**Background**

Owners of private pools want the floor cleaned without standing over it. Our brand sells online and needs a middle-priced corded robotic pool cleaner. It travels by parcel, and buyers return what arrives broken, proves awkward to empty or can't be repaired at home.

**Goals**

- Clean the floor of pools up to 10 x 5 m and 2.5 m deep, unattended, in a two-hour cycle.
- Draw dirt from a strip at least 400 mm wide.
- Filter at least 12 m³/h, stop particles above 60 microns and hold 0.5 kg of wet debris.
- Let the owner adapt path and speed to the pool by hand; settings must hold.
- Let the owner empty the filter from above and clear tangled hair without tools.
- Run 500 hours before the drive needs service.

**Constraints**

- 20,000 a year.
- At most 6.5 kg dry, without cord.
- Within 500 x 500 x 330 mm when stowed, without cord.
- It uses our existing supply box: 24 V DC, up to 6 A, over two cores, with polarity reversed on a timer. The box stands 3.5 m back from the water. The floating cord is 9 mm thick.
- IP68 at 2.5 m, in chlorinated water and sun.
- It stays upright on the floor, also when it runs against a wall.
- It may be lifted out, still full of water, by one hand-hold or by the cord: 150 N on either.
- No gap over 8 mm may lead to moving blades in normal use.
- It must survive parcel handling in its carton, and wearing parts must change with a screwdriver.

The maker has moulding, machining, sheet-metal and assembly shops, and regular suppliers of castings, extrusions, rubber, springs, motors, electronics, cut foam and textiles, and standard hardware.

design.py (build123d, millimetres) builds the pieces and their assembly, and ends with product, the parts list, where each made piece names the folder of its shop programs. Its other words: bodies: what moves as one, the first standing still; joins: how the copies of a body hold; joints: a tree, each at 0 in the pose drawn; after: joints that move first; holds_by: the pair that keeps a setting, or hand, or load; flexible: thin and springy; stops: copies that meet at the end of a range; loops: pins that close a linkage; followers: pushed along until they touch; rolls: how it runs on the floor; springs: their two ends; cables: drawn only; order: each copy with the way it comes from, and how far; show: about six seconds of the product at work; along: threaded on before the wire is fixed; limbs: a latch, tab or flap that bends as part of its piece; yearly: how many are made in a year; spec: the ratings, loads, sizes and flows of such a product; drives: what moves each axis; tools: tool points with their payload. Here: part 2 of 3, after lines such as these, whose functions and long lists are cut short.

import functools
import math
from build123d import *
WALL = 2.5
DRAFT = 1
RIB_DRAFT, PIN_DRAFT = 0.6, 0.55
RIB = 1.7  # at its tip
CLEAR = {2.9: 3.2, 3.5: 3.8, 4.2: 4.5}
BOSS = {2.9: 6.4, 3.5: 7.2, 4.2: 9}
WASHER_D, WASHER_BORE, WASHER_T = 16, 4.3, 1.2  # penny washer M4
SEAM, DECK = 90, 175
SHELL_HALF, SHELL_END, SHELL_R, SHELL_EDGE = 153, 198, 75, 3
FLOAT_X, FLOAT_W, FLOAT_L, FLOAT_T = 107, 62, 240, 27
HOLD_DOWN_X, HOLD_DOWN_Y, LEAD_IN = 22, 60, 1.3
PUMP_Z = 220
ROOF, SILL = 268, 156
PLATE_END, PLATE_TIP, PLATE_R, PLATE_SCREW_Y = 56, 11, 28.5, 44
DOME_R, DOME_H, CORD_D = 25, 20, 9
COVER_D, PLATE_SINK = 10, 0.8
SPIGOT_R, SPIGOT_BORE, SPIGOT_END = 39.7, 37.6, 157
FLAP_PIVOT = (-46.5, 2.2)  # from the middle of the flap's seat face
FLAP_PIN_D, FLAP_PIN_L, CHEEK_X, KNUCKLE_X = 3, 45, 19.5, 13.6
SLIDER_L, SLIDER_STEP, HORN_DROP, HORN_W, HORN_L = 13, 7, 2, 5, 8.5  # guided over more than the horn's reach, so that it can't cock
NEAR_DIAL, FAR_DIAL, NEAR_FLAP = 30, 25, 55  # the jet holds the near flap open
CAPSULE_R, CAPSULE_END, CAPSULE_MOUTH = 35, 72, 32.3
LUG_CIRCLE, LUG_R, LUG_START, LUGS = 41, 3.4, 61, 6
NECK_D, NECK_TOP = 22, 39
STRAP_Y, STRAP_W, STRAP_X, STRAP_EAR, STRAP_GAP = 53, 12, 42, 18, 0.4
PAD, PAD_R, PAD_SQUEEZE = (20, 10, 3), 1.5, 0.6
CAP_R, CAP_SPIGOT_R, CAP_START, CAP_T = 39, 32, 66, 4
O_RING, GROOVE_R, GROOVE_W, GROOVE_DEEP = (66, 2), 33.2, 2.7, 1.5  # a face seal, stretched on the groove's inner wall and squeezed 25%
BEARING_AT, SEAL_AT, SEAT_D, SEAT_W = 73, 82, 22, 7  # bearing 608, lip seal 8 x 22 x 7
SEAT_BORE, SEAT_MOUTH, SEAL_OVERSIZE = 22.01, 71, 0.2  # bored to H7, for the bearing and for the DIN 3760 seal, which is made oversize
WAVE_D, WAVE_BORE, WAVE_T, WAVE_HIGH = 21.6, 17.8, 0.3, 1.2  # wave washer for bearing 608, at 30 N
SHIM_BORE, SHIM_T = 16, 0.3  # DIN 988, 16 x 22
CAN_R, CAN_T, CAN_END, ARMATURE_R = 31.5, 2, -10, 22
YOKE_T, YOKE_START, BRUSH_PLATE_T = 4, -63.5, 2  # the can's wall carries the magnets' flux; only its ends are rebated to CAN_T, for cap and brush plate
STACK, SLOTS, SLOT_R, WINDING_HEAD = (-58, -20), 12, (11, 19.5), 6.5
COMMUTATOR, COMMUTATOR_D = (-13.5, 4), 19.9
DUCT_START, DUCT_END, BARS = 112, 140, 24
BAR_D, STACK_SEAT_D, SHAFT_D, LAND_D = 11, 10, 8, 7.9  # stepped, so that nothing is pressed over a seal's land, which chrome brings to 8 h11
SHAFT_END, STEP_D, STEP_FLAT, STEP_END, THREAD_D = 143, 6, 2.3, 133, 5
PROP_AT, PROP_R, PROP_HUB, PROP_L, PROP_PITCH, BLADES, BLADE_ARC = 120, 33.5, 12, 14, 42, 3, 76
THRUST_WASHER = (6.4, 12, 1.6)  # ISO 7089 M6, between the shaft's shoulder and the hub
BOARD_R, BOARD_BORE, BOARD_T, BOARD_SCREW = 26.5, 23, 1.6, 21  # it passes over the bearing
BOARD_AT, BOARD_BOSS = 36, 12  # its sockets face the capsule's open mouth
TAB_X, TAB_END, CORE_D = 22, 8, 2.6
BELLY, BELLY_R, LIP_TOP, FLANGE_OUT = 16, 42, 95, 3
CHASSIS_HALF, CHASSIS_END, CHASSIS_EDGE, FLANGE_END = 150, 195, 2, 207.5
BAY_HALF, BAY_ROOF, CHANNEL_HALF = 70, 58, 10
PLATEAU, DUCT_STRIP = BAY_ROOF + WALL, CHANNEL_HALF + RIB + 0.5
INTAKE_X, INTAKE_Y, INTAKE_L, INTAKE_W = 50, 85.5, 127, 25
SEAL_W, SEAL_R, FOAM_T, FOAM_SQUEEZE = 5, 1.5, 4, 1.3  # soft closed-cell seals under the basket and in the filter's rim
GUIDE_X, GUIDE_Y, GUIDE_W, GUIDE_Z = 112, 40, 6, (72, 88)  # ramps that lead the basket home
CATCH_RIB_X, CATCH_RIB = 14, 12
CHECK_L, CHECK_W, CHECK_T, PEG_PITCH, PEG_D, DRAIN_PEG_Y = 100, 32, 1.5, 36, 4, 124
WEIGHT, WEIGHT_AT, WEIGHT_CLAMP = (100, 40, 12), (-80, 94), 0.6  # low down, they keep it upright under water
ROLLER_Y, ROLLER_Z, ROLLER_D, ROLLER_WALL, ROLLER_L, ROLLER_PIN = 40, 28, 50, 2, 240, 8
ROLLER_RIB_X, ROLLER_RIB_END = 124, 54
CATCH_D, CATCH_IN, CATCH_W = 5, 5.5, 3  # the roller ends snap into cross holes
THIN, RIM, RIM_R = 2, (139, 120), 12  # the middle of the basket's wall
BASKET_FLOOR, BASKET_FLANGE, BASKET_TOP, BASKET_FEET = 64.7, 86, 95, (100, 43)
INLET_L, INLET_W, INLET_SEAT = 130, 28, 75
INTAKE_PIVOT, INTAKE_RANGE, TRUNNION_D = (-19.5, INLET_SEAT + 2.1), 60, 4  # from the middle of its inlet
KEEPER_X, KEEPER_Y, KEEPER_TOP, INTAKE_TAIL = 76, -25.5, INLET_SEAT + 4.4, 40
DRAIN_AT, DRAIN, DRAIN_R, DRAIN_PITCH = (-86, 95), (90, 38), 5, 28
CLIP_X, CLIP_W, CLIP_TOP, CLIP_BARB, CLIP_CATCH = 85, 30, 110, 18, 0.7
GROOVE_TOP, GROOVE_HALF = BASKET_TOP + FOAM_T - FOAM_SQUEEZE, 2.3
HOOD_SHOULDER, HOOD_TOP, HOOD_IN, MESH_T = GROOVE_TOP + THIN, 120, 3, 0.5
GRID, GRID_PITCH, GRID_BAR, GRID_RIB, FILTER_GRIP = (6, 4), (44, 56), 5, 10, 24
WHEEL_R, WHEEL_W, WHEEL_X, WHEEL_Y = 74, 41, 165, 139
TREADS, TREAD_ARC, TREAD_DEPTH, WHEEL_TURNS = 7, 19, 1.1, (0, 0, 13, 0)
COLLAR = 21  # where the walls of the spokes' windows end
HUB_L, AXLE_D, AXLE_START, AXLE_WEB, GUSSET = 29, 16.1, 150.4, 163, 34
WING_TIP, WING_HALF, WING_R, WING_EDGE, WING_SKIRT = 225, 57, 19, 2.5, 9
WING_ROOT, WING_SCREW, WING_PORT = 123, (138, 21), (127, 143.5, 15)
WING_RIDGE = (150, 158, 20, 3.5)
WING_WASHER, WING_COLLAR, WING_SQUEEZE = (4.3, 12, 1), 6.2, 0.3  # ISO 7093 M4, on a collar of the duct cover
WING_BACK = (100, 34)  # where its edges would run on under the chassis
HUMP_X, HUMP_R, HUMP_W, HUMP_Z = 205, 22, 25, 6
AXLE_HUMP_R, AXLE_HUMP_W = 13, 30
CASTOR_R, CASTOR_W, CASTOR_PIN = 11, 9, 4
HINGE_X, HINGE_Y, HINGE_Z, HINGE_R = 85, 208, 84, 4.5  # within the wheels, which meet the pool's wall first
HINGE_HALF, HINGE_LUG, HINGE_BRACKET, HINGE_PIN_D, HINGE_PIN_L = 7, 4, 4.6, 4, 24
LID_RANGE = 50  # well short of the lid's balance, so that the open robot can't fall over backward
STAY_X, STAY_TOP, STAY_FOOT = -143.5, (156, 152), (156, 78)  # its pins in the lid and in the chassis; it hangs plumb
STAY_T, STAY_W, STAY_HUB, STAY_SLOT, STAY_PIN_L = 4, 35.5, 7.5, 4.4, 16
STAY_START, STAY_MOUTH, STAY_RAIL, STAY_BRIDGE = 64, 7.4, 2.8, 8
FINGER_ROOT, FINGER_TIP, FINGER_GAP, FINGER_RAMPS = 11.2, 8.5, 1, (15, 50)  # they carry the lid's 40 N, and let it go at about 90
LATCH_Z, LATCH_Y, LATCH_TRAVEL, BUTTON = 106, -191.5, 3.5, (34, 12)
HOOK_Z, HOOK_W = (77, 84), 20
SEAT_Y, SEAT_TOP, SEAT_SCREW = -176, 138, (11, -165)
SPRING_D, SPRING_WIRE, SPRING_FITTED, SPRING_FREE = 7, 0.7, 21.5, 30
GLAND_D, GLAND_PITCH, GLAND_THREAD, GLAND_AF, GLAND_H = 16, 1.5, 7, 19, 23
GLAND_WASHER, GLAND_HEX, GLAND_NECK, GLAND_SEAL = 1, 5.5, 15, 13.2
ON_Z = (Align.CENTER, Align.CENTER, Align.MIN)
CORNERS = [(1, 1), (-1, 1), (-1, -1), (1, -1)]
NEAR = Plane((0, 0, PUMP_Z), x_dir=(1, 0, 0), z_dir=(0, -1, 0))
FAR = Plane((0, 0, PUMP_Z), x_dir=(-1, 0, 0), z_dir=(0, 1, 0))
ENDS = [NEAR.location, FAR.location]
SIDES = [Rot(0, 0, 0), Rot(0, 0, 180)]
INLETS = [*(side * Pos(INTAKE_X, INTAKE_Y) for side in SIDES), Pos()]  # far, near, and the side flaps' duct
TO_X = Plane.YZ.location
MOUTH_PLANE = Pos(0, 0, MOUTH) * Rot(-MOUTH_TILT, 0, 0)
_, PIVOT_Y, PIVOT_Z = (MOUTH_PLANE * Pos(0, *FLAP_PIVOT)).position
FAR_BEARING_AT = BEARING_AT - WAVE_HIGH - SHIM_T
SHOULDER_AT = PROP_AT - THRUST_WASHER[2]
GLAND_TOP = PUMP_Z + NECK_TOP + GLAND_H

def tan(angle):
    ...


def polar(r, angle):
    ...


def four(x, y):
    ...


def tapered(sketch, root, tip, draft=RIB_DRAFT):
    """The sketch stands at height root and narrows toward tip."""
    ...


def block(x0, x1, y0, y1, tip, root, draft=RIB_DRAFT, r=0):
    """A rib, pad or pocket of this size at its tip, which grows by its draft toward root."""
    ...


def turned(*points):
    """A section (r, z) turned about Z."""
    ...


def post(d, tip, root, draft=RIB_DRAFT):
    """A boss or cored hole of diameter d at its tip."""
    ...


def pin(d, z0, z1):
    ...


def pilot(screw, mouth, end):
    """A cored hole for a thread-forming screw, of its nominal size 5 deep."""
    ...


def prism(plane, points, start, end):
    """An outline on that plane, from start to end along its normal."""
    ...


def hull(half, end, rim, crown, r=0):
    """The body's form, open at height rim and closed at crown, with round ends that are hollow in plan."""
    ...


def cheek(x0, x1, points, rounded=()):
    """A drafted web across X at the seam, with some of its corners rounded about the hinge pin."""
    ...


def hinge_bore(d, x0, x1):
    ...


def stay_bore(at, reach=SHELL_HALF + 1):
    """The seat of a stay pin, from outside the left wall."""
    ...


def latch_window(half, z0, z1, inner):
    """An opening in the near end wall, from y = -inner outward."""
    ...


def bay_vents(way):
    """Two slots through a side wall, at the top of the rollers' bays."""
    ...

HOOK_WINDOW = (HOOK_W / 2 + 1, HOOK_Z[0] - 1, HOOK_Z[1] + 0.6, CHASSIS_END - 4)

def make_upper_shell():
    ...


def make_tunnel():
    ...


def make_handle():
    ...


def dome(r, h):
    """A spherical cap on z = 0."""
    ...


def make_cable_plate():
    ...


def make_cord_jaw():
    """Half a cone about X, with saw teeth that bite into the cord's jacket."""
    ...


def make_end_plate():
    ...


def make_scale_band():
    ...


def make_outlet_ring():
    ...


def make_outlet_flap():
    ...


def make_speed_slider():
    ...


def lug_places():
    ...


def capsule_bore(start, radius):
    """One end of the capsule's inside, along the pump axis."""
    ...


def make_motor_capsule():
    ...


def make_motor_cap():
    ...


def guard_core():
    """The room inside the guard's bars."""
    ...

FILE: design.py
@functools.cache
def make_propeller_guard():
    foot = CAPSULE_END + CAP_T
    with BuildPart() as guard:
        with PolarLocations(0, BARS, start_angle=180 / BARS):
            add(block(36, 39.5, -1.3, 1.3, DUCT_START + 7, foot))
        with BuildSketch(Plane.XY.offset(foot)):
            Circle(40)
            with Locations(*lug_places()):
                Circle(LUG_R)
                Circle(CLEAR[2.9] / 2, mode=Mode.SUBTRACT)
        extrude(amount=WALL)
        add(guard_core(), mode=Mode.SUBTRACT)
        add(turned((PROP_R + 2.2, DUCT_START), (37.35, DUCT_START), (37.05, DUCT_END - 0.6), (36.5, DUCT_END), (PROP_R + 1, DUCT_END), (PROP_R + 1.3, DUCT_START + 1.5)))
    return guard.part


def blade_section(angle, low, high, tip=PROP_R):
    """A radial section of the helix at that angle; low and high count from its middle, at root and tip."""
    z = PROP_AT + 2.5 + PROP_PITCH * angle / 360
    points = [(4.5, z + low[0]), (tip, z + low[1]), (tip, z + high[1]), (4.5, z + high[0])]
    return Face(Wire.make_polygon([(*polar(r, angle), h) for r, h in points]))


@functools.cache
def make_propeller():
    steps = [(BLADE_ARC * k / 6, t) for k, t in enumerate((0.55, 0.85, 0.97, 1, 0.97, 0.85, 0.55))]
    with BuildPart() as blade:
        loft([blade_section(a, (-1.4 * t, -0.9 * t), (1.4 * t, 0.9 * t)) for a, t in steps])
    with BuildPart() as propeller:
        add(post(PROP_HUB, PROP_AT + PROP_L, PROP_AT))
        with PolarLocations(0, BLADES):
            add(blade.part)
        with BuildSketch(Plane.XY.offset(PROP_AT)):
            Circle(STEP_D / 2 + 0.15)
            with Locations((0, STEP_FLAT + 2.15)):
                Rectangle(STEP_D, 4, mode=Mode.SUBTRACT)
        extrude(amount=PROP_L - 0.8, taper=PIN_DRAFT, mode=Mode.SUBTRACT)
        add(pin(THREAD_D + 0.3, PROP_AT, PROP_AT + PROP_L), mode=Mode.SUBTRACT)
    return propeller.part


def shaft_end(bearing_at, collar_d):
    """One end's outline (r, z), from the tip inward: thread, propeller seat, seal land, bearing seat and its shoulder."""
    seat, land, step, thread, collar = (d / 2 for d in (SHAFT_D, LAND_D, STEP_D, THREAD_D, collar_d))
    tip = [(thread - 0.6, SHAFT_END), (thread, SHAFT_END - 0.6), (thread, STEP_END), (step - 0.3, STEP_END), (step, STEP_END - 0.3), (step, SHOULDER_AT)]
    body = [(land - 0.3, SHOULDER_AT), (land, SHOULDER_AT - 1.2), (land, bearing_at + SEAT_W + 1), (seat, bearing_at + SEAT_W + 0.5), (seat, bearing_at)]
    return [*tip, *body, (collar - 0.2, bearing_at), (collar, bearing_at - 0.6)]


def shaft_ends():
    """The far end, and the near end with the stack's seat, each counted outward."""
    return shaft_end(FAR_BEARING_AT, BAR_D), [*shaft_end(BEARING_AT, STACK_SEAT_D), (STACK_SEAT_D / 2, -STACK[1]), (BAR_D / 2, -STACK[1])]


def make_pump_shaft():
    far, near = shaft_ends()
    with BuildPart() as shaft:
        add(turned((0, SHAFT_END), *far, *[(r, -z) for r, z in reversed(near)], (0, -SHAFT_END)))
        for way in (-1, 1):  # flats that drive the propellers
            add(block(-5, 5, STEP_FLAT, 6, way * PROP_AT, way * (STEP_END + 0.5), 0), mode=Mode.SUBTRACT)
    return shaft.part


def make_motor_strap():
    seat, half = PAD_SQUEEZE - CAPSULE_R - PAD[2], PAD[0] / 2 + 0.3
    with BuildPart() as strap:
        add(strap_form(STRAP_GAP + WALL, STRAP_EAR))
        add(block(-STRAP_X - 5, STRAP_X + 5, -10, 10, STRAP_EAR - WALL, STRAP_EAR, 0))
        add(block(-half - WALL, half + WALL, -10, 10, seat - WALL, 2 - CAPSULE_R, 15))
        add(strap_form(STRAP_GAP, STRAP_EAR + 1), mode=Mode.SUBTRACT)
        add(pad_pocket(), mode=Mode.SUBTRACT)
        add(block(-60, 60, 0.55 - STRAP_W / 2, STRAP_W / 2 - 0.55, seat - WALL, STRAP_EAR), mode=Mode.INTERSECT)
        with Locations((-STRAP_X, 0), (STRAP_X, 0)):
            add(pin(CLEAR[3.5], 5, STRAP_EAR), mode=Mode.SUBTRACT)
    return strap.part


def pad_pocket():
    return block(-PAD[0] / 2 - 0.3, PAD[0] / 2 + 0.3, -12, 12, PAD_SQUEEZE - CAPSULE_R - PAD[2], 5 - CAPSULE_R, DRAFT)


def make_strap_pad():
    with BuildPart() as pad:
        with BuildSketch():
            RectangleRounded(PAD[0], PAD[1], PAD_R)
        extrude(amount=PAD[2])
    return pad.part


def strap_form(grow, top, half=10):
    """A U round the capsule, its legs leaning out by the draft."""
    x, z = polar(CAPSULE_R + grow, -DRAFT)
    out = x + (top - z) * tan(DRAFT)
    with BuildPart() as form:
        with BuildSketch(Plane.XZ):
            with BuildLine():
                ThreePointArc((-x, z), (0, -CAPSULE_R - grow), (x, z))
                Polyline((x, z), (out, top), (-out, top), (-x, z))
            make_face()
        extrude(amount=half, both=True)
    return form.part


def make_sensor_board():
    with BuildPart() as board:
        with BuildSketch():
            Circle(BOARD_R)
            Circle(BOARD_BORE / 2, mode=Mode.SUBTRACT)
            with Locations((-BOARD_SCREW, 0), (BOARD_SCREW, 0)):
                Circle(CLEAR[2.9] / 2, mode=Mode.SUBTRACT)
        extrude(amount=BOARD_T)
    return board.part


def make_motor_stator():
    rebate, bore, ledge = CAN_R - CAN_T, CAN_R - YOKE_T, CAN_END - BRUSH_PLATE_T
    inside = [(rebate, CAN_END), (rebate, ledge), (bore, ledge), (bore, YOKE_START), (rebate, YOKE_START), (rebate, -CAP_START)]
    with BuildPart() as stator:
        add(turned((CAN_R, -CAP_START), (CAN_R, CAN_END - 0.5), (CAN_R - 0.5, CAN_END), *inside))
        add(block(-2.15, 2.15, -CAN_R - 1, -25, CAN_END - 3.3, CAN_END, 0), mode=Mode.SUBTRACT)
        for start in (-65, 115):  # two ferrite shells
            with BuildSketch(Plane.XZ.rotated((0, 0, start))):
                with Locations((ARMATURE_R + 0.6, STACK[0] - 4)):
                    Rectangle(bore - ARMATURE_R - 0.5, STACK[1] - STACK[0] + 8, align=Align.MIN)
            revolve(axis=Axis.Z, revolution_arc=130)
    return stator.part


def make_motor_brush_ring():
    with BuildPart() as ring:
        add(turned((12, CAN_END - BRUSH_PLATE_T), (CAN_R - CAN_T, CAN_END - BRUSH_PLATE_T), (CAN_R - CAN_T, CAN_END), (12, CAN_END)))
        add(block(-3, 3, -CAN_R, -27, CAN_END - 3, CAN_END + 1, 0), mode=Mode.SUBTRACT)
        for side in SIDES:
            add(side * block(12, 27, -4, 4, CAN_END, 1.5, 0))  # brush box
            add(side * block(10, 12, -2.5, 2.5, CAN_END + 2, 0, 0))  # carbon
            add(side * block(TAB_X - 2.4, TAB_X + 2.4, -0.4, 0.4, 1.5, TAB_END, 0))  # tab
        add(block(-8, 8, -23, -16, CAN_END, CAN_END + 4, 0))  # thermal cut-out
    return ring.part


def winding_slots():
    with BuildSketch() as slots:
        with PolarLocations(0, SLOTS):
            Polygon(*[(r, way * (r * tan(180 / SLOTS) - 1.5)) for r, way in zip((*SLOT_R, *reversed(SLOT_R)), (-1, -1, 1, 1))], align=None)
    return Pos(0, 0, STACK[0]) * slots.sketch


def make_motor_armature():
    with BuildPart() as armature:
        with BuildSketch(Plane.XY.offset(STACK[0])):
            Circle(ARMATURE_R)
            Circle(STACK_SEAT_D / 2, mode=Mode.SUBTRACT)
            with PolarLocations(ARMATURE_R, SLOTS):
                Rectangle(7, 2.2, mode=Mode.SUBTRACT)
        extrude(amount=STACK[1] - STACK[0])
        extrude(winding_slots(), amount=STACK[1] - STACK[0], dir=(0, 0, 1), mode=Mode.SUBTRACT)
    return armature.part


def make_motor_commutator():
    with BuildPart() as commutator:
        add(pin(COMMUTATOR_D, *COMMUTATOR))
        add(pin(BAR_D, *COMMUTATOR), mode=Mode.SUBTRACT)
    return commutator.part


def make_motor_winding():
    r = SLOT_R[1] + 0.6
    with BuildPart() as turns:
        extrude(winding_slots(), amount=STACK[1] - STACK[0], dir=(0, 0, 1))
        for z, way in zip(STACK, (-1, 1)):
            add(turned((7, z), (r, z), (r - 1, z + way * 4), (14, z + way * WINDING_HEAD), (7, z + way * WINDING_HEAD)))
    return turns.part


def make_heat_paste():
    """Fills the drafted gap round the stator's can, so that the motor's heat reaches the wet wall."""
    with BuildPart() as paste:
        add(capsule_bore(-CAN_END, CAN_R + 0.08) & pin(2 * CAPSULE_R, 1 - CAN_END, CAP_START))
        add(pin(2 * CAN_R, 0, CAP_START), mode=Mode.SUBTRACT)
    return paste.part


# ---- Chassis and what it carries


def axle_places():
    """The four axles: Z points outward and counts from the robot's middle."""
    return [Plane((0, b * WHEEL_Y, WHEEL_R), x_dir=(0, 0, 1), z_dir=(a, 0, 0)).location for a, b in CORNERS]


def basket_guide(face):
    """A rib across Y that stands from x = face outward, its top a ramp."""
    low, high = GUIDE_Z
    outline = [(face - 0.6, BELLY + 1), (face, low), (face + GUIDE_W, high), (face + GUIDE_W + 2, high), (face + GUIDE_W + 2.8, BELLY + 1)]
    return prism(Plane.XZ, outline, -3, 3) & block(0, 200, -0.7, 0.7, high, BELLY + 1, 0.55)


@functools.cache
def make_chassis():
    floor, wall_x = BELLY + WALL, CHASSIS_HALF - WALL
    within = hull(CHASSIS_HALF - 1, CHASSIS_END - 1, LIP_TOP, BELLY + 1, BELLY_R - 1)
    with BuildPart() as under:  # the rollers' bays, and between them the side flaps' duct with a chamber at each end
        add(block(1.7 - wall_x, wall_x - 1.7, -BAY_HALF, BAY_HALF, BAY_ROOF, BELLY))
        for a, b in CORNERS:
            add(block(a * ROLLER_RIB_X, a * (ROLLER_RIB_X + RIB), b * CHANNEL_HALF, b * ROLLER_RIB_END, floor, PLATEAU), mode=Mode.SUBTRACT)
            add(Pos(0, b * WING_SCREW[1]) * block(a * (ROLLER_RIB_X + 1), a * wall_x, -RIB / 2, RIB / 2, floor, PLATEAU), mode=Mode.SUBTRACT)
            add(Pos(a * WING_SCREW[0], b * WING_SCREW[1]) * post(BOSS[3.5], floor, PLATEAU), mode=Mode.SUBTRACT)
        for way in (-1, 1):
            add(block(-ROLLER_RIB_X - RIB, ROLLER_RIB_X + RIB, way * CHANNEL_HALF, way * (CHANNEL_HALF + RIB), floor, PLATEAU), mode=Mode.SUBTRACT)
            with BuildSketch(Plane.YZ):  # open bearings of the rollers
                with Locations((way * ROLLER_Y, ROLLER_Z)):
                    Circle(r := ROLLER_PIN / 2 + 0.25)
                    Polygon((-r, 0), (-r - 0.3, BELLY - ROLLER_Z), (r + 0.3, BELLY - ROLLER_Z), (r, 0), align=None)
            extrude(amount=ROLLER_RIB_X + 5, both=True)
    with BuildPart() as ribs:
        stub = RIM[1] + 1.9 + GUIDE_W
        for a, b in CORNERS:
            add(Pos(0, b * GUIDE_Y) * Rot(0, 0, 90 - 90 * a) * basket_guide(RIM[0] + 1.4) & block(-wall_x - 1, wall_x + 1, -BAY_HALF, BAY_HALF, LIP_TOP, PLATEAU - 1, 0))
            add(Pos(a * GUIDE_X, 0) * Rot(0, 0, 90 * b) * basket_guide(RIM[1] + 1.4))
            add(block(a * GUIDE_X, a * CHASSIS_HALF, b * (stub - 0.2), b * (stub + 1.2), GUIDE_Z[1], BELLY + 1, 0.55))  # it also steadies the wall at the axle
        for x in (-CATCH_RIB_X, CATCH_RIB_X):  # keep the end wall from bowing under the latch's hook
            add(block(x - 0.7, x + 0.7, -CHASSIS_END, CATCH_RIB - CHASSIS_END, SEAM + 2, BELLY + 1, 0.55))
        x, top = STAY_X + STAY_T / 2 + 1, STAY_FOOT[1] + 10  # carries the stay's pin; its chamfer leads the stay in
        web = block(x, x + WALL, STAY_FOOT[0] - 7, CHASSIS_END + 15, top, BELLY + 1, 0.55)
        add(web - prism(Plane.XZ, [(x - 0.4, top - 5), (x + 1.5, top), (x - 0.4, top)], -300, 0))
        add(within, mode=Mode.INTERSECT)
    weight_top = floor + WEIGHT[2] - WEIGHT_CLAMP
    with BuildPart() as hinge:
        knee = (HINGE_Y + HINGE_R - 0.15, HINGE_Z - HINGE_R + 1)
        bracket = [(CHASSIS_END - 3, SEAM), (HINGE_Y + HINGE_R, SEAM), knee, (CHASSIS_END - 3, SEAM - 28)]
        for x in (-HINGE_X, HINGE_X):
            for x0 in (x - HINGE_PIN_L / 2, x + HINGE_PIN_L / 2 - HINGE_BRACKET):
                add(cheek(x0, x0 + HINGE_BRACKET, bracket, [knee]))
            add(hinge_bore(HINGE_PIN_D - 0.08, x - 20, x + 20), mode=Mode.SUBTRACT)
    with BuildPart() as socket:  # of an axle
        add(post(AXLE_D + 5, WHEEL_X - 0.5, wall_x + 1))
        gusset = [(-GUSSET, wall_x + 1), (-9, AXLE_WEB), (9, AXLE_WEB), (SEAM - WHEEL_R - 2, SHELL_HALF + 2), (SEAM - WHEEL_R - 2, wall_x + 1)]
        add(prism(Plane.XZ, gusset, -3, 3) & block(-GUSSET, 20, -0.9, 0.9, AXLE_WEB, wall_x + 1))
        add(post(AXLE_D + 0.1, AXLE_START - 0.3, WHEEL_X), mode=Mode.SUBTRACT)
        add(post(BOSS[4.2], AXLE_WEB, wall_x + 1))
    with BuildPart() as lip:
        add(hull(CHASSIS_HALF, CHASSIS_END, SEAM, LIP_TOP))
        chamfer(lip.edges().group_by(Axis.Z)[-1], LEAD_IN)
    x, y, ledge = INTAKE_L / 2, INTAKE_W / 2, SEAL_W - WALL + 0.5
    with BuildPart() as chassis:
        add(hull(CHASSIS_HALF, CHASSIS_END, SEAM, BELLY, BELLY_R))
        fillet([e for e in chassis.edges() if abs(e.center().X) > CHASSIS_HALF - 3 and e.center().Z < SEAM - 1], CHASSIS_EDGE)
        corners = block(-SHELL_HALF - FLANGE_OUT - 0.5, SHELL_HALF + FLANGE_OUT + 0.5, -FLANGE_END, FLANGE_END, SEAM - WALL, SEAM, r=4)
        add(hull(SHELL_HALF + FLANGE_OUT, SHELL_END, SEAM, SEAM - WALL) & corners)
        add(lip.part)
        add(hinge.part)
        add(hull(wall_x + 0.1, CHASSIS_END - WALL + 0.1, LIP_TOP, floor, BELLY_R - WALL), mode=Mode.SUBTRACT)
        add(block(0.2 - wall_x, wall_x - 0.2, -BAY_HALF - WALL, BAY_HALF + WALL, PLATEAU, floor - 1))
        add([at * block(-x - ledge - WALL, x + ledge + WALL, BAY_HALF - INTAKE_Y, y + ledge + WALL, PLATEAU, floor - 1) for at in INLETS[:2]])
        add(ribs.part)
        add(under.part, mode=Mode.SUBTRACT)
        for at in INLETS[:2]:  # the intakes, with a ledge for their seals
            add(at * block(-x - ledge, x + ledge, -y, y + ledge, BAY_ROOF, BELLY), mode=Mode.SUBTRACT)
            add(at * block(-x, x, -y, y, BAY_ROOF, PLATEAU, 0), mode=Mode.SUBTRACT)
        add(block(-x, x, 1 - CHANNEL_HALF, CHANNEL_HALF - 1, BAY_ROOF, PLATEAU, 0, r=3), mode=Mode.SUBTRACT)
        for side in SIDES:
            add(side * Pos(*WEIGHT_AT) * post(BOSS[3.5], weight_top, floor - 1))
            cuts = [Pos(*WEIGHT_AT) * pilot(3.5, weight_top, floor - 0.6)]
            cuts += [block(x - 4, x + 4, DRAIN_PEG_Y + 9, DRAIN_PEG_Y + 23, BELLY, floor, 0) for x in range(-42, 43, 12)]  # the drains
            cuts += [Pos(k * PEG_PITCH, DRAIN_PEG_Y) * pin(PEG_D + 0.1, BELLY, floor) for k in (-1, 0, 1)]
            add([side * cut for cut in cuts], mode=Mode.SUBTRACT)
        with Locations(*four(*WING_SCREW)):
            add(pilot(3.5, floor, BELLY + 22), mode=Mode.SUBTRACT)
            add(post(3.2, BELLY + 24.5, PLATEAU), mode=Mode.SUBTRACT)
        add([at * socket.part for at in axle_places()])
        add([at * pilot(4.2, AXLE_WEB, wall_x + 1.2) for at in axle_places()], mode=Mode.SUBTRACT)
        add(bay_vents(-1) + bay_vents(1), mode=Mode.SUBTRACT)
        add(latch_window(*HOOK_WINDOW), mode=Mode.SUBTRACT)
        add(stay_bore(STAY_FOOT), mode=Mode.SUBTRACT)
    return chassis.part


def make_duct_cover():
    """The floor of the side flaps' duct. Its arms shut the rollers' bearings."""
    floor, end, (x0, x1, port) = BELLY + WALL, CHASSIS_HALF - 4, WING_PORT
    neck, arm, pad = ROLLER_RIB_X - 0.5, ROLLER_Y + 7, WING_SCREW[1] + 6
    with BuildPart() as cover:
        with BuildSketch(Plane.XY.offset(BELLY)) as plan:
            Polygon((0, 0), (end, 0), (end, pad), (neck + 9, arm), (neck, arm), (neck, DUCT_STRIP), (0, DUCT_STRIP), align=None)
            mirror(about=Plane.XZ)
            mirror(about=Plane.YZ)
            fillet(plan.vertices().filter_by(lambda v: abs(v.Y) > pad - 1), 2)
            fillet(plan.vertices().filter_by(lambda v: abs(abs(v.Y) - DUCT_STRIP) < 0.01 and abs(v.X) > neck - 1), 4)
        extrude(amount=WALL)
        add([side * block(x0, x1, -port, port, BELLY, floor, 0, r=3) for side in SIDES], mode=Mode.SUBTRACT)
        with Locations(*four(ROLLER_RIB_X + RIB / 2 + 0.2, ROLLER_Y)):
            add(block(-1.2, 1.2, -3.8, 3.8, ROLLER_Z - ROLLER_PIN / 2 - 0.3, floor))
        with Locations(*four(*WING_SCREW)):
            add(pin(WING_COLLAR, BELLY - WALL + WING_SQUEEZE, BELLY))
            add(pin(CLEAR[3.5], BELLY - WALL, floor), mode=Mode.SUBTRACT)
    return cover.part


def spoke_window(grow):
    with BuildSketch() as window:
        Circle(61 + grow)
        Circle(24 - grow, mode=Mode.SUBTRACT)
        nose = (5.5 - grow) / math.sin(math.pi / TREADS)
        Polygon((nose, 0), (90, -(90 - nose) * tan(180 / TREADS)), (90, (90 - nose) * tan(180 / TREADS)), align=None, mode=Mode.INTERSECT)
        fillet(window.vertices(), 3 + grow)
    return window.sketch


@functools.cache
def make_wheel():
    face, bore, half = WHEEL_W - WALL, AXLE_D + 0.8, polar(WHEEL_R, TREAD_ARC / 2)[1]
    skin = turned((WHEEL_R - TREAD_DEPTH, 3), (WHEEL_R + 1, 3), (WHEEL_R + 1, WHEEL_W), (WHEEL_R - TREAD_DEPTH - 0.45, WHEEL_W))
    step = skin & block(0, WHEEL_R + 2, 0.2 - half, half - 0.2, 3, WHEEL_W)
    with BuildPart() as wheel:
        add(turned((0, 0), (WHEEL_R, 0), (WHEEL_R - 0.45, WHEEL_W), (0, WHEEL_W)))
        fillet(wheel.edges().filter_by(GeomType.CIRCLE).group_by(Axis.Z)[-1], 4)
        with PolarLocations(0, TREADS):
            add(step, mode=Mode.SUBTRACT)
        # hollow from the inner side
        add(turned((bore / 2 + 2.4, 0), (WHEEL_R - 3.2, 0), (WHEEL_R - 3.7, face - 1.5), (WHEEL_R - 5.2, face), (17.2, face), (17, HUB_L - WALL), (bore / 2 + 2.7, HUB_L - WALL)), mode=Mode.SUBTRACT)
        with PolarLocations(0, TREADS, start_angle=180 / TREADS):
            add(tapered(spoke_window(2.2), face + 1, COLLAR, DRAFT))
            add(tapered(spoke_window(0), WHEEL_W, COLLAR, DRAFT), mode=Mode.SUBTRACT)
        with PolarLocations(0, TREADS):
            add(prism(Plane.XZ, [(10.5, 4), (12, 4), (16.5, HUB_L - 2), (10.5, HUB_L - 2)], -2, 2) & block(5, 20, -0.7, 0.7, 3, HUB_L))
        add(post(29, HUB_L, WHEEL_W, DRAFT), mode=Mode.SUBTRACT)
        add(post(bore, 0, HUB_L, 0.55), mode=Mode.SUBTRACT)
    return wheel.part


def make_stub_axle():
    r, head = AXLE_D / 2, WHEEL_X + HUB_L + 0.4
    with BuildPart() as axle:
        add(turned((5.5, AXLE_START), (r - 0.5, AXLE_START), (r, AXLE_START + 0.5), (r + 0.43, head), (12, head), (12, head + 1.8), (11.2, head + WALL), (6, head + WALL), (5.65, AXLE_WEB + WALL), (CLEAR[4.2] / 2, AXLE_WEB + WALL), (CLEAR[4.2] / 2, AXLE_WEB), (5.35, AXLE_WEB)))
    return axle.part


def wing_plan(inset):
    with BuildSketch() as plan:
        Polygon((WING_BACK[0], inset - WING_BACK[1]), (WING_TIP - inset, inset - WING_HALF), (WING_TIP - inset, WING_HALF - inset), (WING_BACK[0], WING_BACK[1] - inset), align=None)
        fillet(plan.vertices().group_by(Axis.X)[-1], max(WING_R - inset, 4))
    return plan.sketch


def wing_form(inset):
    """A shallow hood with a ridge at its root and humps over the castor and its axle, less inset all round."""
    x0, x1, half, high = WING_RIDGE
    with BuildPart() as form:
        loft([Pos(0, 0, z) * wing_plan(inset * k + d) for z, d, k in ((WING_EDGE, 0, 1), (WING_SKIRT - inset / 2, 0.15, 1), (BELLY - 3 - inset, 4.5, 0.6), (BELLY - inset, 14, 0.2))], ruled=True)
        add(block(WING_ROOT + inset + 0.3, WING_TIP + 5, -70, 70, BELLY + 1, 0, DRAFT), mode=Mode.INTERSECT)
        add(block(x0 + inset + 0.5, x1 - inset - 0.5, inset - half, half - inset, BELLY + high - inset, BELLY - inset - 0.5, 8, r=0.8))
        for w, r, lean, blend in ((HUMP_W, HUMP_R, 2, 7), (AXLE_HUMP_W, AXLE_HUMP_R, 1.5, 4.5)):
            with BuildSketch(Plane.XY.offset(HUMP_Z)) as hump:
                x = w / 2 - inset
                Polygon((HUMP_X - x, 0), (HUMP_X + x, 0), (HUMP_X + x - lean, r - inset), (HUMP_X - x + lean, r - inset), align=None)
                fillet(hump.vertices().group_by(Axis.Y)[-1], blend - inset)
            revolve(axis=Axis((0, 0, HUMP_Z), (1, 0, 0)), revolution_arc=180)
    return form.part


@functools.cache
def make_side_flap():
    x0, x1, port = WING_PORT
    with BuildPart() as wing:
        add(wing_form(0))
        add(wing_form(WALL), mode=Mode.SUBTRACT)
        for way in (-1, 1):
            x = HUMP_X + way * (CASTOR_W / 2 + 0.8)
            add(block(x, x + way * 4, -6, 6, CASTOR_R - 6, HUMP_Z + HUMP_R - 3.5))  # cheeks for the castor
            add(Pos(WING_SCREW[0], way * WING_SCREW[1]) * pin(WING_COLLAR + 0.1, BELLY - 4, BELLY), mode=Mode.SUBTRACT)
        with BuildSketch(Plane.YZ.offset(HUMP_X)):
            with Locations((0, CASTOR_R)):
                Circle(CASTOR_PIN / 2 + 0.2)
                Polygon((-1.7, 0), (-1.7, -2.5), (-2.6, -7), (2.6, -7), (1.7, -2.5), (1.7, 0), align=None)
        extrude(amount=CASTOR_W / 2 + 4.3, both=True, mode=Mode.SUBTRACT)
        add(block(x0, x1, -port, port, BELLY - 4, BELLY, 0, r=3), mode=Mode.SUBTRACT)  # into the duct
    return wing.part


def make_side_castor():
    w, r = CASTOR_W / 2, CASTOR_PIN / 2
    half = [(CASTOR_R - 0.1, w - 1), (CASTOR_R - 1, w), (CASTOR_R - 2.2, w), (CASTOR_R - 2.4, 1), (r + 0.1, 1), (r, w + 3.3), (r - 0.5, w + 3.8), (0, w + 3.8)]
    with BuildPart() as castor:
        add(turned(*[(a, -z) for a, z in reversed(half)], (CASTOR_R, 0), *half))
    return castor.part


def make_roller_tube():
    with BuildPart() as tube:
        Cylinder(ROLLER_D / 2, ROLLER_L)
        Cylinder(ROLLER_D / 2 - ROLLER_WALL, ROLLER_L, mode=Mode.SUBTRACT)
        with Locations(*(Pos(0, 0, way * (ROLLER_L / 2 - CATCH_IN)) * TO_X for way in (-1, 1))):
            Cylinder(CATCH_D / 2, 2 * ROLLER_D, mode=Mode.SUBTRACT)
    return tube.part


def catch_windows():
    """Through these the mould reaches the backs of the roller end's barbs."""
    r, back = ROLLER_D / 2 - ROLLER_WALL, ROLLER_L / 2 - CATCH_IN + 1.95
    return [side * block(r - 0.35, r + 2, -CATCH_W / 2 - 0.1, CATCH_W / 2 + 0.1, back, ROLLER_L / 2 + 4) for side in SIDES]


def make_roller_end():
    r, z, axle = ROLLER_D / 2 - ROLLER_WALL, ROLLER_L / 2, ROLLER_PIN / 2
    with BuildPart() as end:
        add(turned((r - 1.9, z - 8.5), (r - 0.7, z - 8.5), (r - 0.3, z - 7.5), (r - 0.22, z), (r + 1.5, z), (r + 1.5, z + 2), (7, z + 2), (6, z + 3.2), (axle + 0.04, z + 3.2), (axle - 0.02, z + 8.5), (axle - 0.5, z + 9), (0, z + 9), (0, z + 7), (1.9, z + 7), (2, z), (r - 2, z)))
        barb = prism(Plane.XZ, [(r - 0.5, z - 7.5), (r + 0.6, z - CATCH_IN + 1), (r + 0.6, z - 2), (r - 0.5, z - 2)], -CATCH_W / 2, CATCH_W / 2)
        add([side * barb for side in SIDES])
        add(catch_windows(), mode=Mode.SUBTRACT)
        with PolarLocations(14, 6):
            add(pin(7, z, z + 3), mode=Mode.SUBTRACT)  # let the tube flood
    return end.part

@functools.cache
def make_intake_flap():
    half, reach, r = INLET_L / 2 + THIN, INLET_W / 2 + THIN - INTAKE_PIVOT[0], TRUNNION_D / 2
    with BuildPart() as flap:
        add(block(-half, half, 0, reach, -2.05, 0, 0))
        add(TO_X * pin(TRUNNION_D, -KEEPER_X - 6, KEEPER_X + 6))
        for y in (7, 20, reach - 1.5):
            add(block(1 - half, half - 1, y - 0.6, y + 0.6, 2.5, 0))
        for k in range(-2, 3):
            add(block(k * (half - 1.5) / 2 - 0.6, k * (half - 1.5) / 2 + 0.6, 0, reach - 1.5, 2.5, 0))
        add(block(1 - INTAKE_TAIL / 2, INTAKE_TAIL / 2 - 1, 0.05, r, 10, 0))  # meets its stop when open
    return flap.part


def make_check_flap():
    top = CHECK_T + WALL
    with BuildPart() as flap:
        with BuildSketch():
            with Locations((0, CHECK_W / 2 - 4)):
                RectangleRounded(CHECK_L, CHECK_W, 3)
        extrude(amount=CHECK_T)
        with GridLocations(PEG_PITCH, 0, 3, 1):
            add(turned((0, 0), (PEG_D / 2, 0), (PEG_D / 2, top), (PEG_D / 2 + 0.6, top), (PEG_D / 2 + 0.6, top + 0.5), (1.2, top + 3), (0, top + 3)))
    return flap.part


def make_trim_weight():
    with BuildPart() as weight:
        Box(*WEIGHT, align=ON_Z)
        Hole(4)
    return weight.part


def make_trim_float():
    with BuildPart() as foam:
        Box(FLOAT_W, FLOAT_L, FLOAT_T, align=(Align.CENTER, Align.CENTER, Align.MAX))
    return foam.part


def make_intake_seal():
    with BuildPart() as seal:
        with BuildSketch():
            RectangleRounded(INTAKE_L + 2 * SEAL_W, INTAKE_W + 2 * SEAL_W, SEAL_W)
            RectangleRounded(INTAKE_L, INTAKE_W, SEAL_R, mode=Mode.SUBTRACT)
        extrude(amount=FOAM_T)
    return seal.part


# ---- Filter


def round_rim(grow, tip, root, draft=DRAFT):
    """The filter's outline, grown by so much at its tip and by its draft toward root."""
    x, y = (half + grow for half in RIM)
    return block(-x, x, -y, y, tip, root, draft, r=RIM_R + grow)


def clip_places():
    """Y points outward from the middle of the basket's wall."""
    return [side * Pos(x, RIM[1]) for side in SIDES for x in (-CLIP_X, CLIP_X)]


def clip_windows():
    """Through these the mould reaches the backs of the clips' barbs."""
    return [at * block(-CLIP_BARB / 2 - 0.2, CLIP_BARB / 2 + 0.2, 2.2, 5, HOOD_SHOULDER + 0.1, BASKET_FLANGE - THIN) for at in clip_places()]


def drain_places():
    return [side * Pos(*DRAIN_AT, BASKET_FLOOR + THIN - MESH_T) for side in SIDES]


def make_drain_mesh():
    with BuildPart() as mesh:
        with BuildSketch():
            RectangleRounded(*DRAIN, DRAIN_R)
        extrude(amount=MESH_T)
    return mesh.part


@functools.cache
def make_filter_basket():
    floor, under, barb = BASKET_FLOOR + THIN, BASKET_FLANGE - THIN, HOOD_SHOULDER + 0.1
    x, y, (pivot_y, pivot_z) = INLET_L / 2, INLET_W / 2, INTAKE_PIVOT
    with BuildPart() as inlet:  # a collar, whose lower edge presses the seal, and the bearings and stop of its flap
        for tip in (INLET_SEAT, PLATEAU + FOAM_T - FOAM_SQUEEZE):
            add(block(-x - THIN, x + THIN, -y - THIN, y + THIN, tip, BASKET_FLOOR + 1))
        for way in (-1, 1):
            add(block(way * (x + THIN + 0.4), way * (KEEPER_X + 4), pivot_y + 2.3, pivot_y + 2.3 + THIN, KEEPER_TOP - 0.1, floor))
            add(block(way * x, way * KEEPER_X, pivot_y + 2.4, pivot_y + 2.2 + THIN, INLET_SEAT - 0.5, floor))
            add(Pos(way * KEEPER_X, 0) * block(-1, 1, KEEPER_Y, pivot_y + 3, INLET_SEAT, floor))
            add(Pos(way * KEEPER_X, KEEPER_Y) * post(BOSS[3.5], KEEPER_TOP, floor))
            add(Pos(way * KEEPER_X, KEEPER_Y) * pilot(3.5, KEEPER_TOP, floor), mode=Mode.SUBTRACT)
        add(block(-INTAKE_TAIL / 2, INTAKE_TAIL / 2, pivot_y - 6.5 - THIN, pivot_y - 6.5, pivot_z + 6.5 * tan(90 - INTAKE_RANGE), floor))
    with BuildPart() as clip:  # its top is a tab for the thumb
        add(block(-CLIP_W / 2, CLIP_W / 2, 5.05, 6.75, CLIP_TOP, under, r=0.5))
        add(block(-CLIP_W / 2, CLIP_W / 2, 3, 6, under, BASKET_FLANGE, 0))
        tip = 4.25 - CLIP_CATCH
        add(prism(Plane.YZ, [(5.5, barb), (tip, barb), (tip + 0.05, barb + 0.6), (5.5, barb + 4.5)], -CLIP_W, CLIP_W) & block(-CLIP_BARB / 2, CLIP_BARB / 2, 0, 6, barb + 5, barb))
    with BuildPart() as room:
        add(round_rim(-1.35, floor, BASKET_TOP))
        fillet(room.edges().group_by(Axis.Z)[0], 1.5)
    with BuildPart() as basket:
        add(round_rim(0.65, BASKET_FLOOR, under))
        fillet(basket.edges().group_by(Axis.Z)[0], 1.5 + THIN)
        add(round_rim(4.5, under, BASKET_FLANGE, 0))
        add(round_rim(0.85, BASKET_TOP, BASKET_FLANGE))  # the tongue that presses the hood's gasket
        add(room.part, mode=Mode.SUBTRACT)
        add([at * inlet.part for at in INLETS])
        add([at * block(-x, x, -y, y, PLATEAU, INLET_SEAT) for at in INLETS], mode=Mode.SUBTRACT)
        add([at * clip.part for at in clip_places()])
        add(clip_windows(), mode=Mode.SUBTRACT)
        with Locations(*four(*BASKET_FEET)):  # feet, which set the seals' squeeze
            add(block(-0.8, 0.8, -12, 12, PLATEAU, BASKET_FLOOR))
        add([side * Pos(0, BASKET_FEET[1]) * post(4, PLATEAU, BASKET_FLOOR) for side in SIDES])
        for at in drain_places():
            add(at * make_drain_mesh(), mode=Mode.SUBTRACT)
            add([at * Pos(k * DRAIN_PITCH, 0) * block(2 - DRAIN_PITCH / 2, DRAIN_PITCH / 2 - 2, 4 - DRAIN[1] / 2, DRAIN[1] / 2 - 4, -THIN, 0, 0, r=3) for k in (-1, 0, 1)], mode=Mode.SUBTRACT)
    return basket.part


def make_filter_gasket():
    with BuildPart() as gasket:
        add(round_rim(SEAL_W / 2, 0, FOAM_T, 0))
        add(round_rim(-SEAL_W / 2, 0, FOAM_T, 0), mode=Mode.SUBTRACT)
    return gasket.part


def make_filter_mesh():
    with BuildPart() as mesh:
        add(round_rim(-HOOD_IN - 1.2, 0, MESH_T, 0))
    return mesh.part


@functools.cache
def make_filter_frame():
    x, y = (half - HOOD_IN for half in RIM)
    with BuildPart() as frame:
        add(round_rim(GROOVE_HALF + THIN - 0.05, HOOD_SHOULDER, BASKET_FLANGE))
        add(round_rim(-HOOD_IN, HOOD_TOP, HOOD_SHOULDER))
        add(round_rim(GROOVE_HALF, GROOVE_TOP, BASKET_FLANGE), mode=Mode.SUBTRACT)
        add(round_rim(-GROOVE_HALF - 0.1, GROOVE_TOP - FOAM_T - 2, GROOVE_TOP))  # the inner wall of the gasket's groove
        add(round_rim(-HOOD_IN - THIN, HOOD_TOP - WALL, BASKET_FLANGE), mode=Mode.SUBTRACT)
        with BuildSketch(Plane.XY.offset(HOOD_TOP)):
            with GridLocations(*GRID_PITCH, *GRID):
                RectangleRounded(GRID_PITCH[0] - GRID_BAR, GRID_PITCH[1] - GRID_BAR, 5)
        extrude(amount=-WALL, mode=Mode.SUBTRACT)
        with GridLocations(GRID_PITCH[0], 0, GRID[0] - 1, 1):  # ribs, against the suction on a clogged mesh
            add(block(-0.8, 0.8, 1 - y, y - 1, HOOD_TOP + GRID_RIB, HOOD_TOP))
        with GridLocations(0, GRID_PITCH[1], 1, GRID[1] - 1):
            add(block(1 - x, x - 1, -0.8, 0.8, HOOD_TOP + GRID_RIB, HOOD_TOP))
        grip = HOOD_TOP + FILTER_GRIP
        add(prism(Plane.XZ, [(-40, HOOD_TOP), (40, HOOD_TOP), (28, grip), (-28, grip)], -3, 3) & block(-60, 60, -1.1, 1.1, grip, HOOD_TOP))
        add(Pos(0, 0, HOOD_TOP - WALL - MESH_T) * make_filter_mesh(), mode=Mode.SUBTRACT)
    return frame.part


# ---- Latch (its Z points out of the near end, from the front of its plate) and lid stay


@functools.cache
def make_latch():
    (w, h), front, seat = BUTTON, 7.8, LATCH_Y - SEAT_Y
    low, high = (z - LATCH_Z for z in HOOK_Z)
    with BuildPart() as latch:
        add(block(-23, 23, -8, 8, -3, 0, r=2))
        add(block(-HOOK_W / 2, HOOK_W / 2, low, -7, -3, 0))
        add(prism(Plane.YZ, [(low, 0), (high, 0), (high, 3), (high - 1.5, 3)], -HOOK_W / 2, HOOK_W / 2))  # the hook, with its lead-in
        add(block(0.1 - w / 2, w / 2 - 0.1, 0.1 - h / 2, h / 2 - 0.1, front, 0, r=1.5))
        add(block(2 - w / 2, w / 2 - 2, 2 - h / 2, h / 2 - 2, seat + SPRING_FITTED, -3), mode=Mode.SUBTRACT)
        add(post(3.7, seat - 8, seat + SPRING_FITTED, 0.55))  # guide for the spring
        for way in (-1, 1):
            add(block(way * 16.5, way * 18.5, -5, 5, seat + LATCH_TRAVEL, -3))  # end its travel
            add(block(way * 5, way * 7, low + 1, -5, -6, -3))
    return latch.part


def seat_bore(reach=0):
    return Pos(0, 0, LATCH_Z) * Plane.XZ.location * pin(4.3, -SEAT_Y - 4, -SEAT_Y + 1 + reach)


def make_spring_seat():
    with BuildPart() as seat:
        add(block(-21, 21, SEAT_Y - 0.5, SEAT_SCREW[1] + 6, SEAT_TOP - WALL, SEAT_TOP, r=1))
        add(block(-19.5, 19.5, SEAT_Y + 0.1, SEAT_Y + WALL - 0.2, LATCH_Z - 7, SEAT_TOP))
        gusset = prism(Plane.YZ, [(SEAT_Y + 1, SEAT_TOP), (SEAT_SCREW[1] + 5, SEAT_TOP), (SEAT_SCREW[1] + 5, SEAT_TOP - WALL), (SEAT_Y + 4, LATCH_Z - 5), (SEAT_Y + 1, LATCH_Z - 5)], -20, 20)
        for way in (-1, 1):
            add(gusset & block(way * 16.8, way * 18.2, SEAT_Y, 0, LATCH_Z - 6, SEAT_TOP))
        with Locations((-SEAT_SCREW[0], SEAT_SCREW[1]), (SEAT_SCREW[0], SEAT_SCREW[1])):
            add(pin(CLEAR[3.5], SEAT_TOP - WALL, SEAT_TOP), mode=Mode.SUBTRACT)
        add(seat_bore(), mode=Mode.SUBTRACT)
    return seat.part


def make_latch_spring():
    with BuildPart() as spring:
        add(turned((SPRING_D / 2 - SPRING_WIRE, 0), (SPRING_D / 2, 0), (SPRING_D / 2, SPRING_FITTED), (SPRING_D / 2 - SPRING_WIRE, SPRING_FITTED)))
    return spring.part


def stay_end():
    """How far from its eye the stay's slot ends: there the pin stops the open lid."""
    hinge = Pos(0, HINGE_Y, HINGE_Z)
    eye = (hinge * Rot(-LID_RANGE, 0, 0) * hinge.inverse() * Pos(0, *STAY_TOP)).position
    return round((eye - Vector(0, *STAY_FOOT)).length + HINGE_PIN_D / 2, 2)


def make_lid_stay():
    """A link along X. Two fingers in its frame click over the pin near the slot's end; a push on the lid spreads them again."""
    end, half, slot, crest = stay_end(), STAY_W / 2, STAY_SLOT / 2, FINGER_GAP / 2
    rail, root, nose = half - STAY_RAIL, slot + FINGER_ROOT, end - 5.2
    enter, hold = ((slot - crest) / tan(angle) for angle in FINGER_RAMPS)
    finger = [(STAY_START, slot), (nose - 0.6 - enter, slot), (nose - 0.6, crest), (nose, crest), (nose + hold, slot), (end - 1.5, slot), (end - 1.5, slot + FINGER_TIP), (STAY_START, root)]
    side = [*finger, (STAY_START, rail), (end, rail)]
    with BuildSketch() as outline:
        Polygon((-6, -6), (STAY_START - 10, -half), (end + STAY_BRIDGE, -half), (end + STAY_BRIDGE, half), (STAY_START - 10, half), (-6, 6), align=None)
        fillet(outline.vertices(), 6)
    with BuildSketch() as window:
        Polygon(*[(x, -y) for x, y in side], *reversed(side), align=None)
        fillet(window.vertices().filter_by(lambda v: not STAY_START + 1 < v.X < end - 1), 0.6)
    with BuildPart() as stay:
        add(tapered(outline.sketch, 0, STAY_T))
        add(tapered(window.sketch, STAY_T, 0), mode=Mode.SUBTRACT)
        add(Pos(math.dist(STAY_TOP, STAY_FOOT), 0) * post(STAY_SLOT - 0.4, STAY_T - (STAY_MOUTH - STAY_SLOT + 0.4) / 2, STAY_T, 45), mode=Mode.SUBTRACT)  # a funnel for the pin that is pressed in last
        add(post(STAY_SLOT + 4.4, STAY_HUB, STAY_T))
        add(pin(STAY_SLOT, 0, STAY_HUB), mode=Mode.SUBTRACT)
    return stay.part


# ---- Standard parts


@functools.cache
def make_screw(d, length):
    """Pan-head screw for plastics, with a cross recess."""
    r, h = 0.95 * d, 0.83 * d
    with BuildPart() as screw:
        add(turned((0, -length), (0.1 * d, -length), (d / 2, 0.8 * d - length), (d / 2, 0), (r, 0), (r, 0.55 * h), (0.85 * r, 0.85 * h), (0.62 * r, h), (0, h)))
        with BuildSketch(Plane.XY.offset(h)):
            Rectangle(0.9 * d, 0.2 * d)
            Rectangle(0.2 * d, 0.9 * d)
        extrude(amount=-0.5 * h, mode=Mode.SUBTRACT)
    return screw.part


def make_screw_cover():
    """Push-on dome for the head of a 3.5 mm screw."""
    with BuildPart() as cover:
        Cylinder(COVER_D / 2, 2, align=ON_Z)
        add(Pos(0, 0, 2) * dome(COVER_D / 2, 2.2))
        add(turned((0, 0), (3.4, 0), (3.2, 0.4), (3.2, 2.2), (2.6, 2.95), (0, 2.95)), mode=Mode.SUBTRACT)
    return cover.part


def make_ring(bore, outside, width):
    """Washers, and the rings of a ball bearing."""
    with BuildPart() as ring:
        Cylinder(outside / 2, width, align=ON_Z)
        Hole(bore / 2)
    return ring.part


def make_knurled_pin(d, length):
    """The knurl at its top end stands 0.2 proud and bites into the plastic; it is drawn flush"""
    with BuildPart() as dowel:
        Cylinder(d / 2, length, align=ON_Z)
        chamfer(dowel.edges().filter_by(GeomType.CIRCLE), d / 10)
        with BuildSketch(Plane.XY.offset(length)):
            with PolarLocations(d / 2, 12):
                Rectangle(0.3, 0.3, rotation=45)
        extrude(amount=-3, mode=Mode.SUBTRACT)
    return dowel.part


def make_wave_washer():
    rise = (WAVE_HIGH - WAVE_T) / 2
    with BuildPart() as washer:
        edges = [Edge.make_spline([(*polar(d / 2, a), rise + polar(rise, 3 * a)[0]) for a in range(0, 360, 10)], periodic=True) for d in (WAVE_BORE, WAVE_D)]
        extrude(Face.make_surface_from_curves(*edges), amount=WAVE_T, dir=(0, 0, 1))
    return washer.part


def make_o_ring(bore, cord):
    with BuildPart() as ring:
        Torus((bore + cord) / 2, cord / 2)
    return ring.part


def make_lock_nut():
    with BuildPart() as nut:
        with BuildSketch():
            RegularPolygon(4, 6, major_radius=False)
        extrude(amount=4.7)
        add(turned((0, 4.7), (3.75, 4.7), (3.2, 6.2), (0, 6.2)))
        Hole(THREAD_D / 2)
    return nut.part


def make_lip_seal():
    r, h, w = LAND_D / 2, (SEAT_D + SEAL_OVERSIZE - LAND_D) / 2, SEAT_W
    case = [(0.93, 0), (1, 0.1), (1, 0.9), (0.93, 1), (0.76, 1), (0.72, 0.95), (0.72, 0.28)]
    lip = [(0.3, 0.28), (0.25, 0.42), (0.3, 0.56), (0.4, 0.62), (0.4, 0.72), (0.36, 0.88), (0.3, 0.95), (0.23, 0.95), (0, 0.72), (0.205, 0.28), (0, 0.1), (0, 0.04), (0.22, 0)]
    with BuildPart() as seal:
        add(turned(*[(r + a * h, b * w) for a, b in case], *[(r + a * w, b * w) for a, b in lip]))
    return seal.part


def gland_hexagon(z0, z1):
    corner = GLAND_AF / math.sqrt(3)
    with BuildPart() as hexagon:
        with BuildSketch(Plane.XY.offset(z0)):
            RegularPolygon(GLAND_AF / 2, 6, major_radius=False)
        extrude(amount=z1 - z0)
        add(turned((0, z0), (corner + 0.1, z0), (corner + 0.1, z1 - 1), (corner - 1, z1), (0, z1)), mode=Mode.INTERSECT)
    return hexagon.part


def make_cable_gland_body():
    r, bore, pocket = GLAND_D / 2, CORD_D / 2 + 0.9, GLAND_SEAL / 2
    with BuildPart() as body:
        add(gland_hexagon(GLAND_WASHER, GLAND_HEX))
        add(turned((0, -GLAND_THREAD), (r - 0.7, -GLAND_THREAD), (r, 0.7 - GLAND_THREAD), (r, GLAND_NECK), (0, GLAND_NECK)))
        add(turned((0, -GLAND_THREAD), (bore, -GLAND_THREAD), (bore, GLAND_HEX), (pocket, GLAND_HEX), (pocket, GLAND_NECK), (0, GLAND_NECK)), mode=Mode.SUBTRACT)
    return body.part


def make_cable_gland_seal():
    """The sleeve that grips the cord, and the flat ring under the hexagon."""
    r, outer, top = CORD_D / 2, GLAND_SEAL / 2 - 0.05, GLAND_H - 1.6
    with BuildPart() as seal:
        add(turned((r, GLAND_HEX), (outer, GLAND_HEX), (outer, GLAND_NECK + 1.1), (r + 1.1, top), (r, top)))
        add(make_ring(GLAND_D + 0.2, GLAND_AF, GLAND_WASHER))
    return seal.part


def make_cable_gland_dome_nut():
    low, r, mouth = GLAND_HEX + 1, GLAND_D / 2 + 0.05, CORD_D / 2 + 1.2
    with BuildPart() as nut:
        add(pin(GLAND_AF - 0.8, low, GLAND_H))
        fillet(nut.edges().group_by(Axis.Z)[-1], 3)
        add(gland_hexagon(low, GLAND_NECK))
        add(turned((0, low), (r, low), (r, GLAND_NECK + 0.4), (GLAND_SEAL / 2, GLAND_NECK + 1.2), (mouth, GLAND_H - 1.6), (mouth, GLAND_H), (0, GLAND_H)), mode=Mode.SUBTRACT)
    return nut.part


# ---- Places

DOWN = Rot(180, 0, 0)
OUTLETS = [NEAR.location * Rot(0, 0, NEAR_DIAL), FAR.location * Rot(0, 0, FAR_DIAL)]
FLAPS = [at * MOUTH_PLANE * Pos(0, *FLAP_PIVOT) * Rot(angle, 0, 0) * Pos(0, -FLAP_PIVOT[0], -FLAP_PIVOT[1]) for at, angle in zip(OUTLETS, (NEAR_FLAP, 0))]
PIVOTS = [at * Pos(0, PIVOT_Y, PIVOT_Z) * TO_X for at in OUTLETS]
MOTOR = FAR.location
GLAND = Pos(0, 0, PUMP_Z + NECK_TOP)
JAWS = [side * Plane((0, 0, GLAND_TOP), x_dir=(0, 0, 1), z_dir=(0, 1, 0)).location for side in SIDES]
LATCH = Pos(0, LATCH_Y, LATCH_Z) * Plane.XZ.location
ROLLERS = [Pos(0, way * ROLLER_Y, ROLLER_Z) * TO_X for way in (-1, 1)]
INTAKES = [at * Pos(0, *INTAKE_PIVOT) for at in INLETS]
CASTORS = [side * Pos(HUMP_X, 0, CASTOR_R) * TO_X for side in SIDES]
KEEPERS = [at * Pos(way * KEEPER_X, KEEPER_Y, KEEPER_TOP) for at in INLETS for way in (-1, 1)]
WEIGHTS = [side * Pos(*WEIGHT_AT, BELLY + WALL) for side in SIDES]
WASHERS = [at * Pos(0, 0, WEIGHT[2]) for at in WEIGHTS] + KEEPERS
PLATE_SCREWS = [side * Pos(0, -PLATE_SCREW_Y, ROOF + WALL - PLATE_SINK) for side in SIDES]
BOARD = MOTOR * Pos(0, 0, BOARD_AT)
BEARINGS = [end * Pos(0, 0, z) for end, z in zip(ENDS, (BEARING_AT, FAR_BEARING_AT))]
STAY = Plane((STAY_X + STAY_T / 2, *STAY_TOP), x_dir=(0, 0, -1), z_dir=(-1, 0, 0)).location
STAY_PINS = [Pos(STAY_PIN_L - half + abs(at[1] - SEAM) * tan(DRAFT), *at) * Rot(0, -90, 0) for at, half in ((STAY_TOP, SHELL_HALF), (STAY_FOOT, CHASSIS_HALF))]

if __name__ == "__main__":
    cap, guard, propeller, handle, wheel = make_motor_cap(), make_propeller_guard(), make_propeller(), make_handle(), make_wheel()
    end_plate, band, ring, flap, slider = make_end_plate(), make_scale_band(), make_outlet_ring(), make_outlet_flap(), make_speed_slider()
    strap, axle, wing, castor, tube, roller_end = make_motor_strap(), make_stub_axle(), make_side_flap(), make_side_castor(), make_roller_tube(), make_roller_end()
    intake, check, weight, foam = make_intake_flap(), make_check_flap(), make_trim_weight(), make_trim_float()
    inner, outer, seal, nut = make_ring(SHAFT_D, 12.5, SEAT_W), make_ring(13, SEAT_D, SEAT_W), make_lip_seal(), make_lock_nut()
    cap_ring, friction_ring = make_o_ring(2 * GROOVE_R, O_RING[1]), make_o_ring(71, 2)
    washer, penny = make_ring(5.3, 10, 1), make_ring(WASHER_BORE, WASHER_D, WASHER_T)
    thrust_washer, wing_washer = make_ring(*THRUST_WASHER), make_ring(*WING_WASHER)
    flap_pin, hinge_pin, stay_pin = make_knurled_pin(FLAP_PIN_D, FLAP_PIN_L), make_knurled_pin(HINGE_PIN_D, HINGE_PIN_L), make_knurled_pin(HINGE_PIN_D, STAY_PIN_L)
    small, slim, usual, tall, stout = (make_screw(*size) for size in ((2.9, 13), (2.9, 16), (3.5, 13), (3.5, 16), (4.2, 16)))
    cover, pad, jaw, intake_seal, drain = make_screw_cover(), make_strap_pad(), make_cord_jaw(), make_intake_seal(), make_drain_mesh()
    assembly = Compound(children=[
        Location() * make_chassis(),  # Chassis-1
        Location() * make_upper_shell(),  # Upper shell-1
        Location() * make_tunnel(),  # Tunnel-1
        *[side * handle for side in SIDES],  # Handle
        Pos(0, 0, ROOF) * make_cable_plate(),  # Cable plate-1
        *[at * jaw for at in JAWS],  # Cord jaw
        *[end * end_plate for end in ENDS],  # End plate
        *[end * band for end in ENDS],  # Scale band
        *[end * Pos(0, 0, SPIGOT_END - 1.3) * friction_ring for end in ENDS],  # Friction ring
        *[at * ring for at in OUTLETS],  # Outlet ring
        *[at * flap for at in FLAPS],  # Outlet flap
        *[at * Pos(0, 0, SLIDER_STEP) * slider for at in PIVOTS],  # Speed slider
        *[at * Pos(0, 0, -FLAP_PIN_L / 2) * flap_pin for at in PIVOTS],  # Flap pin
        Pos(0, 0, PUMP_Z) * make_motor_capsule(),  # Motor capsule-1
        *[end * cap for end in ENDS],  # Motor cap
        *[end * Pos(0, 0, CAPSULE_END + GROOVE_DEEP / 2) * cap_ring for end in ENDS],  # Cap O-ring
        *[at * outer for at in BEARINGS],  # Bearing outer ring
        *[at * inner for at in BEARINGS],  # Bearing inner ring
        BEARINGS[1] * Pos(0, 0, SEAT_W) * make_wave_washer(),  # Wave washer-1
        BEARINGS[1] * Pos(0, 0, SEAT_W + WAVE_HIGH) * make_ring(SHIM_BORE, SEAT_D, SHIM_T),  # Shim-1
        *[end * Pos(0, 0, SEAL_AT) * seal for end in ENDS],  # Shaft seal
        MOTOR * make_motor_stator(),  # Motor stator-1
        MOTOR * make_motor_brush_ring(),  # Motor brush ring-1
        MOTOR * make_motor_armature(),  # Motor armature-1
        MOTOR * make_motor_commutator(),  # Motor commutator-1
        MOTOR * make_motor_winding(),  # Motor winding-1
        MOTOR * make_pump_shaft(),  # Pump shaft-1
        ENDS[0] * make_heat_paste(),  # Heat paste-1
        BOARD * make_sensor_board(),  # Sensor board-1
        GLAND * make_cable_gland_body(),  # Cable gland body-1
        GLAND * make_cable_gland_seal(),  # Cable gland seal-1
        GLAND * make_cable_gland_dome_nut(),  # Cable gland dome nut-1
        *[end * guard for end in ENDS],  # Propeller guard
        *[end * Pos(0, 0, SHOULDER_AT) * thrust_washer for end in ENDS],  # Thrust washer
        *[end * propeller for end in ENDS],  # Propeller
        *[end * Pos(0, 0, PROP_AT + PROP_L) * washer for end in ENDS],  # Propeller washer
        *[end * Pos(0, 0, PROP_AT + PROP_L + 1) * nut for end in ENDS],  # Propeller nut
        *[Pos(0, way * STRAP_Y, PUMP_Z) * strap for way in (-1, 1)],  # Motor strap
        *[Pos(0, way * STRAP_Y, PUMP_Z - CAPSULE_R - PAD[2] + PAD_SQUEEZE) * pad for way in (-1, 1)],  # Strap pad
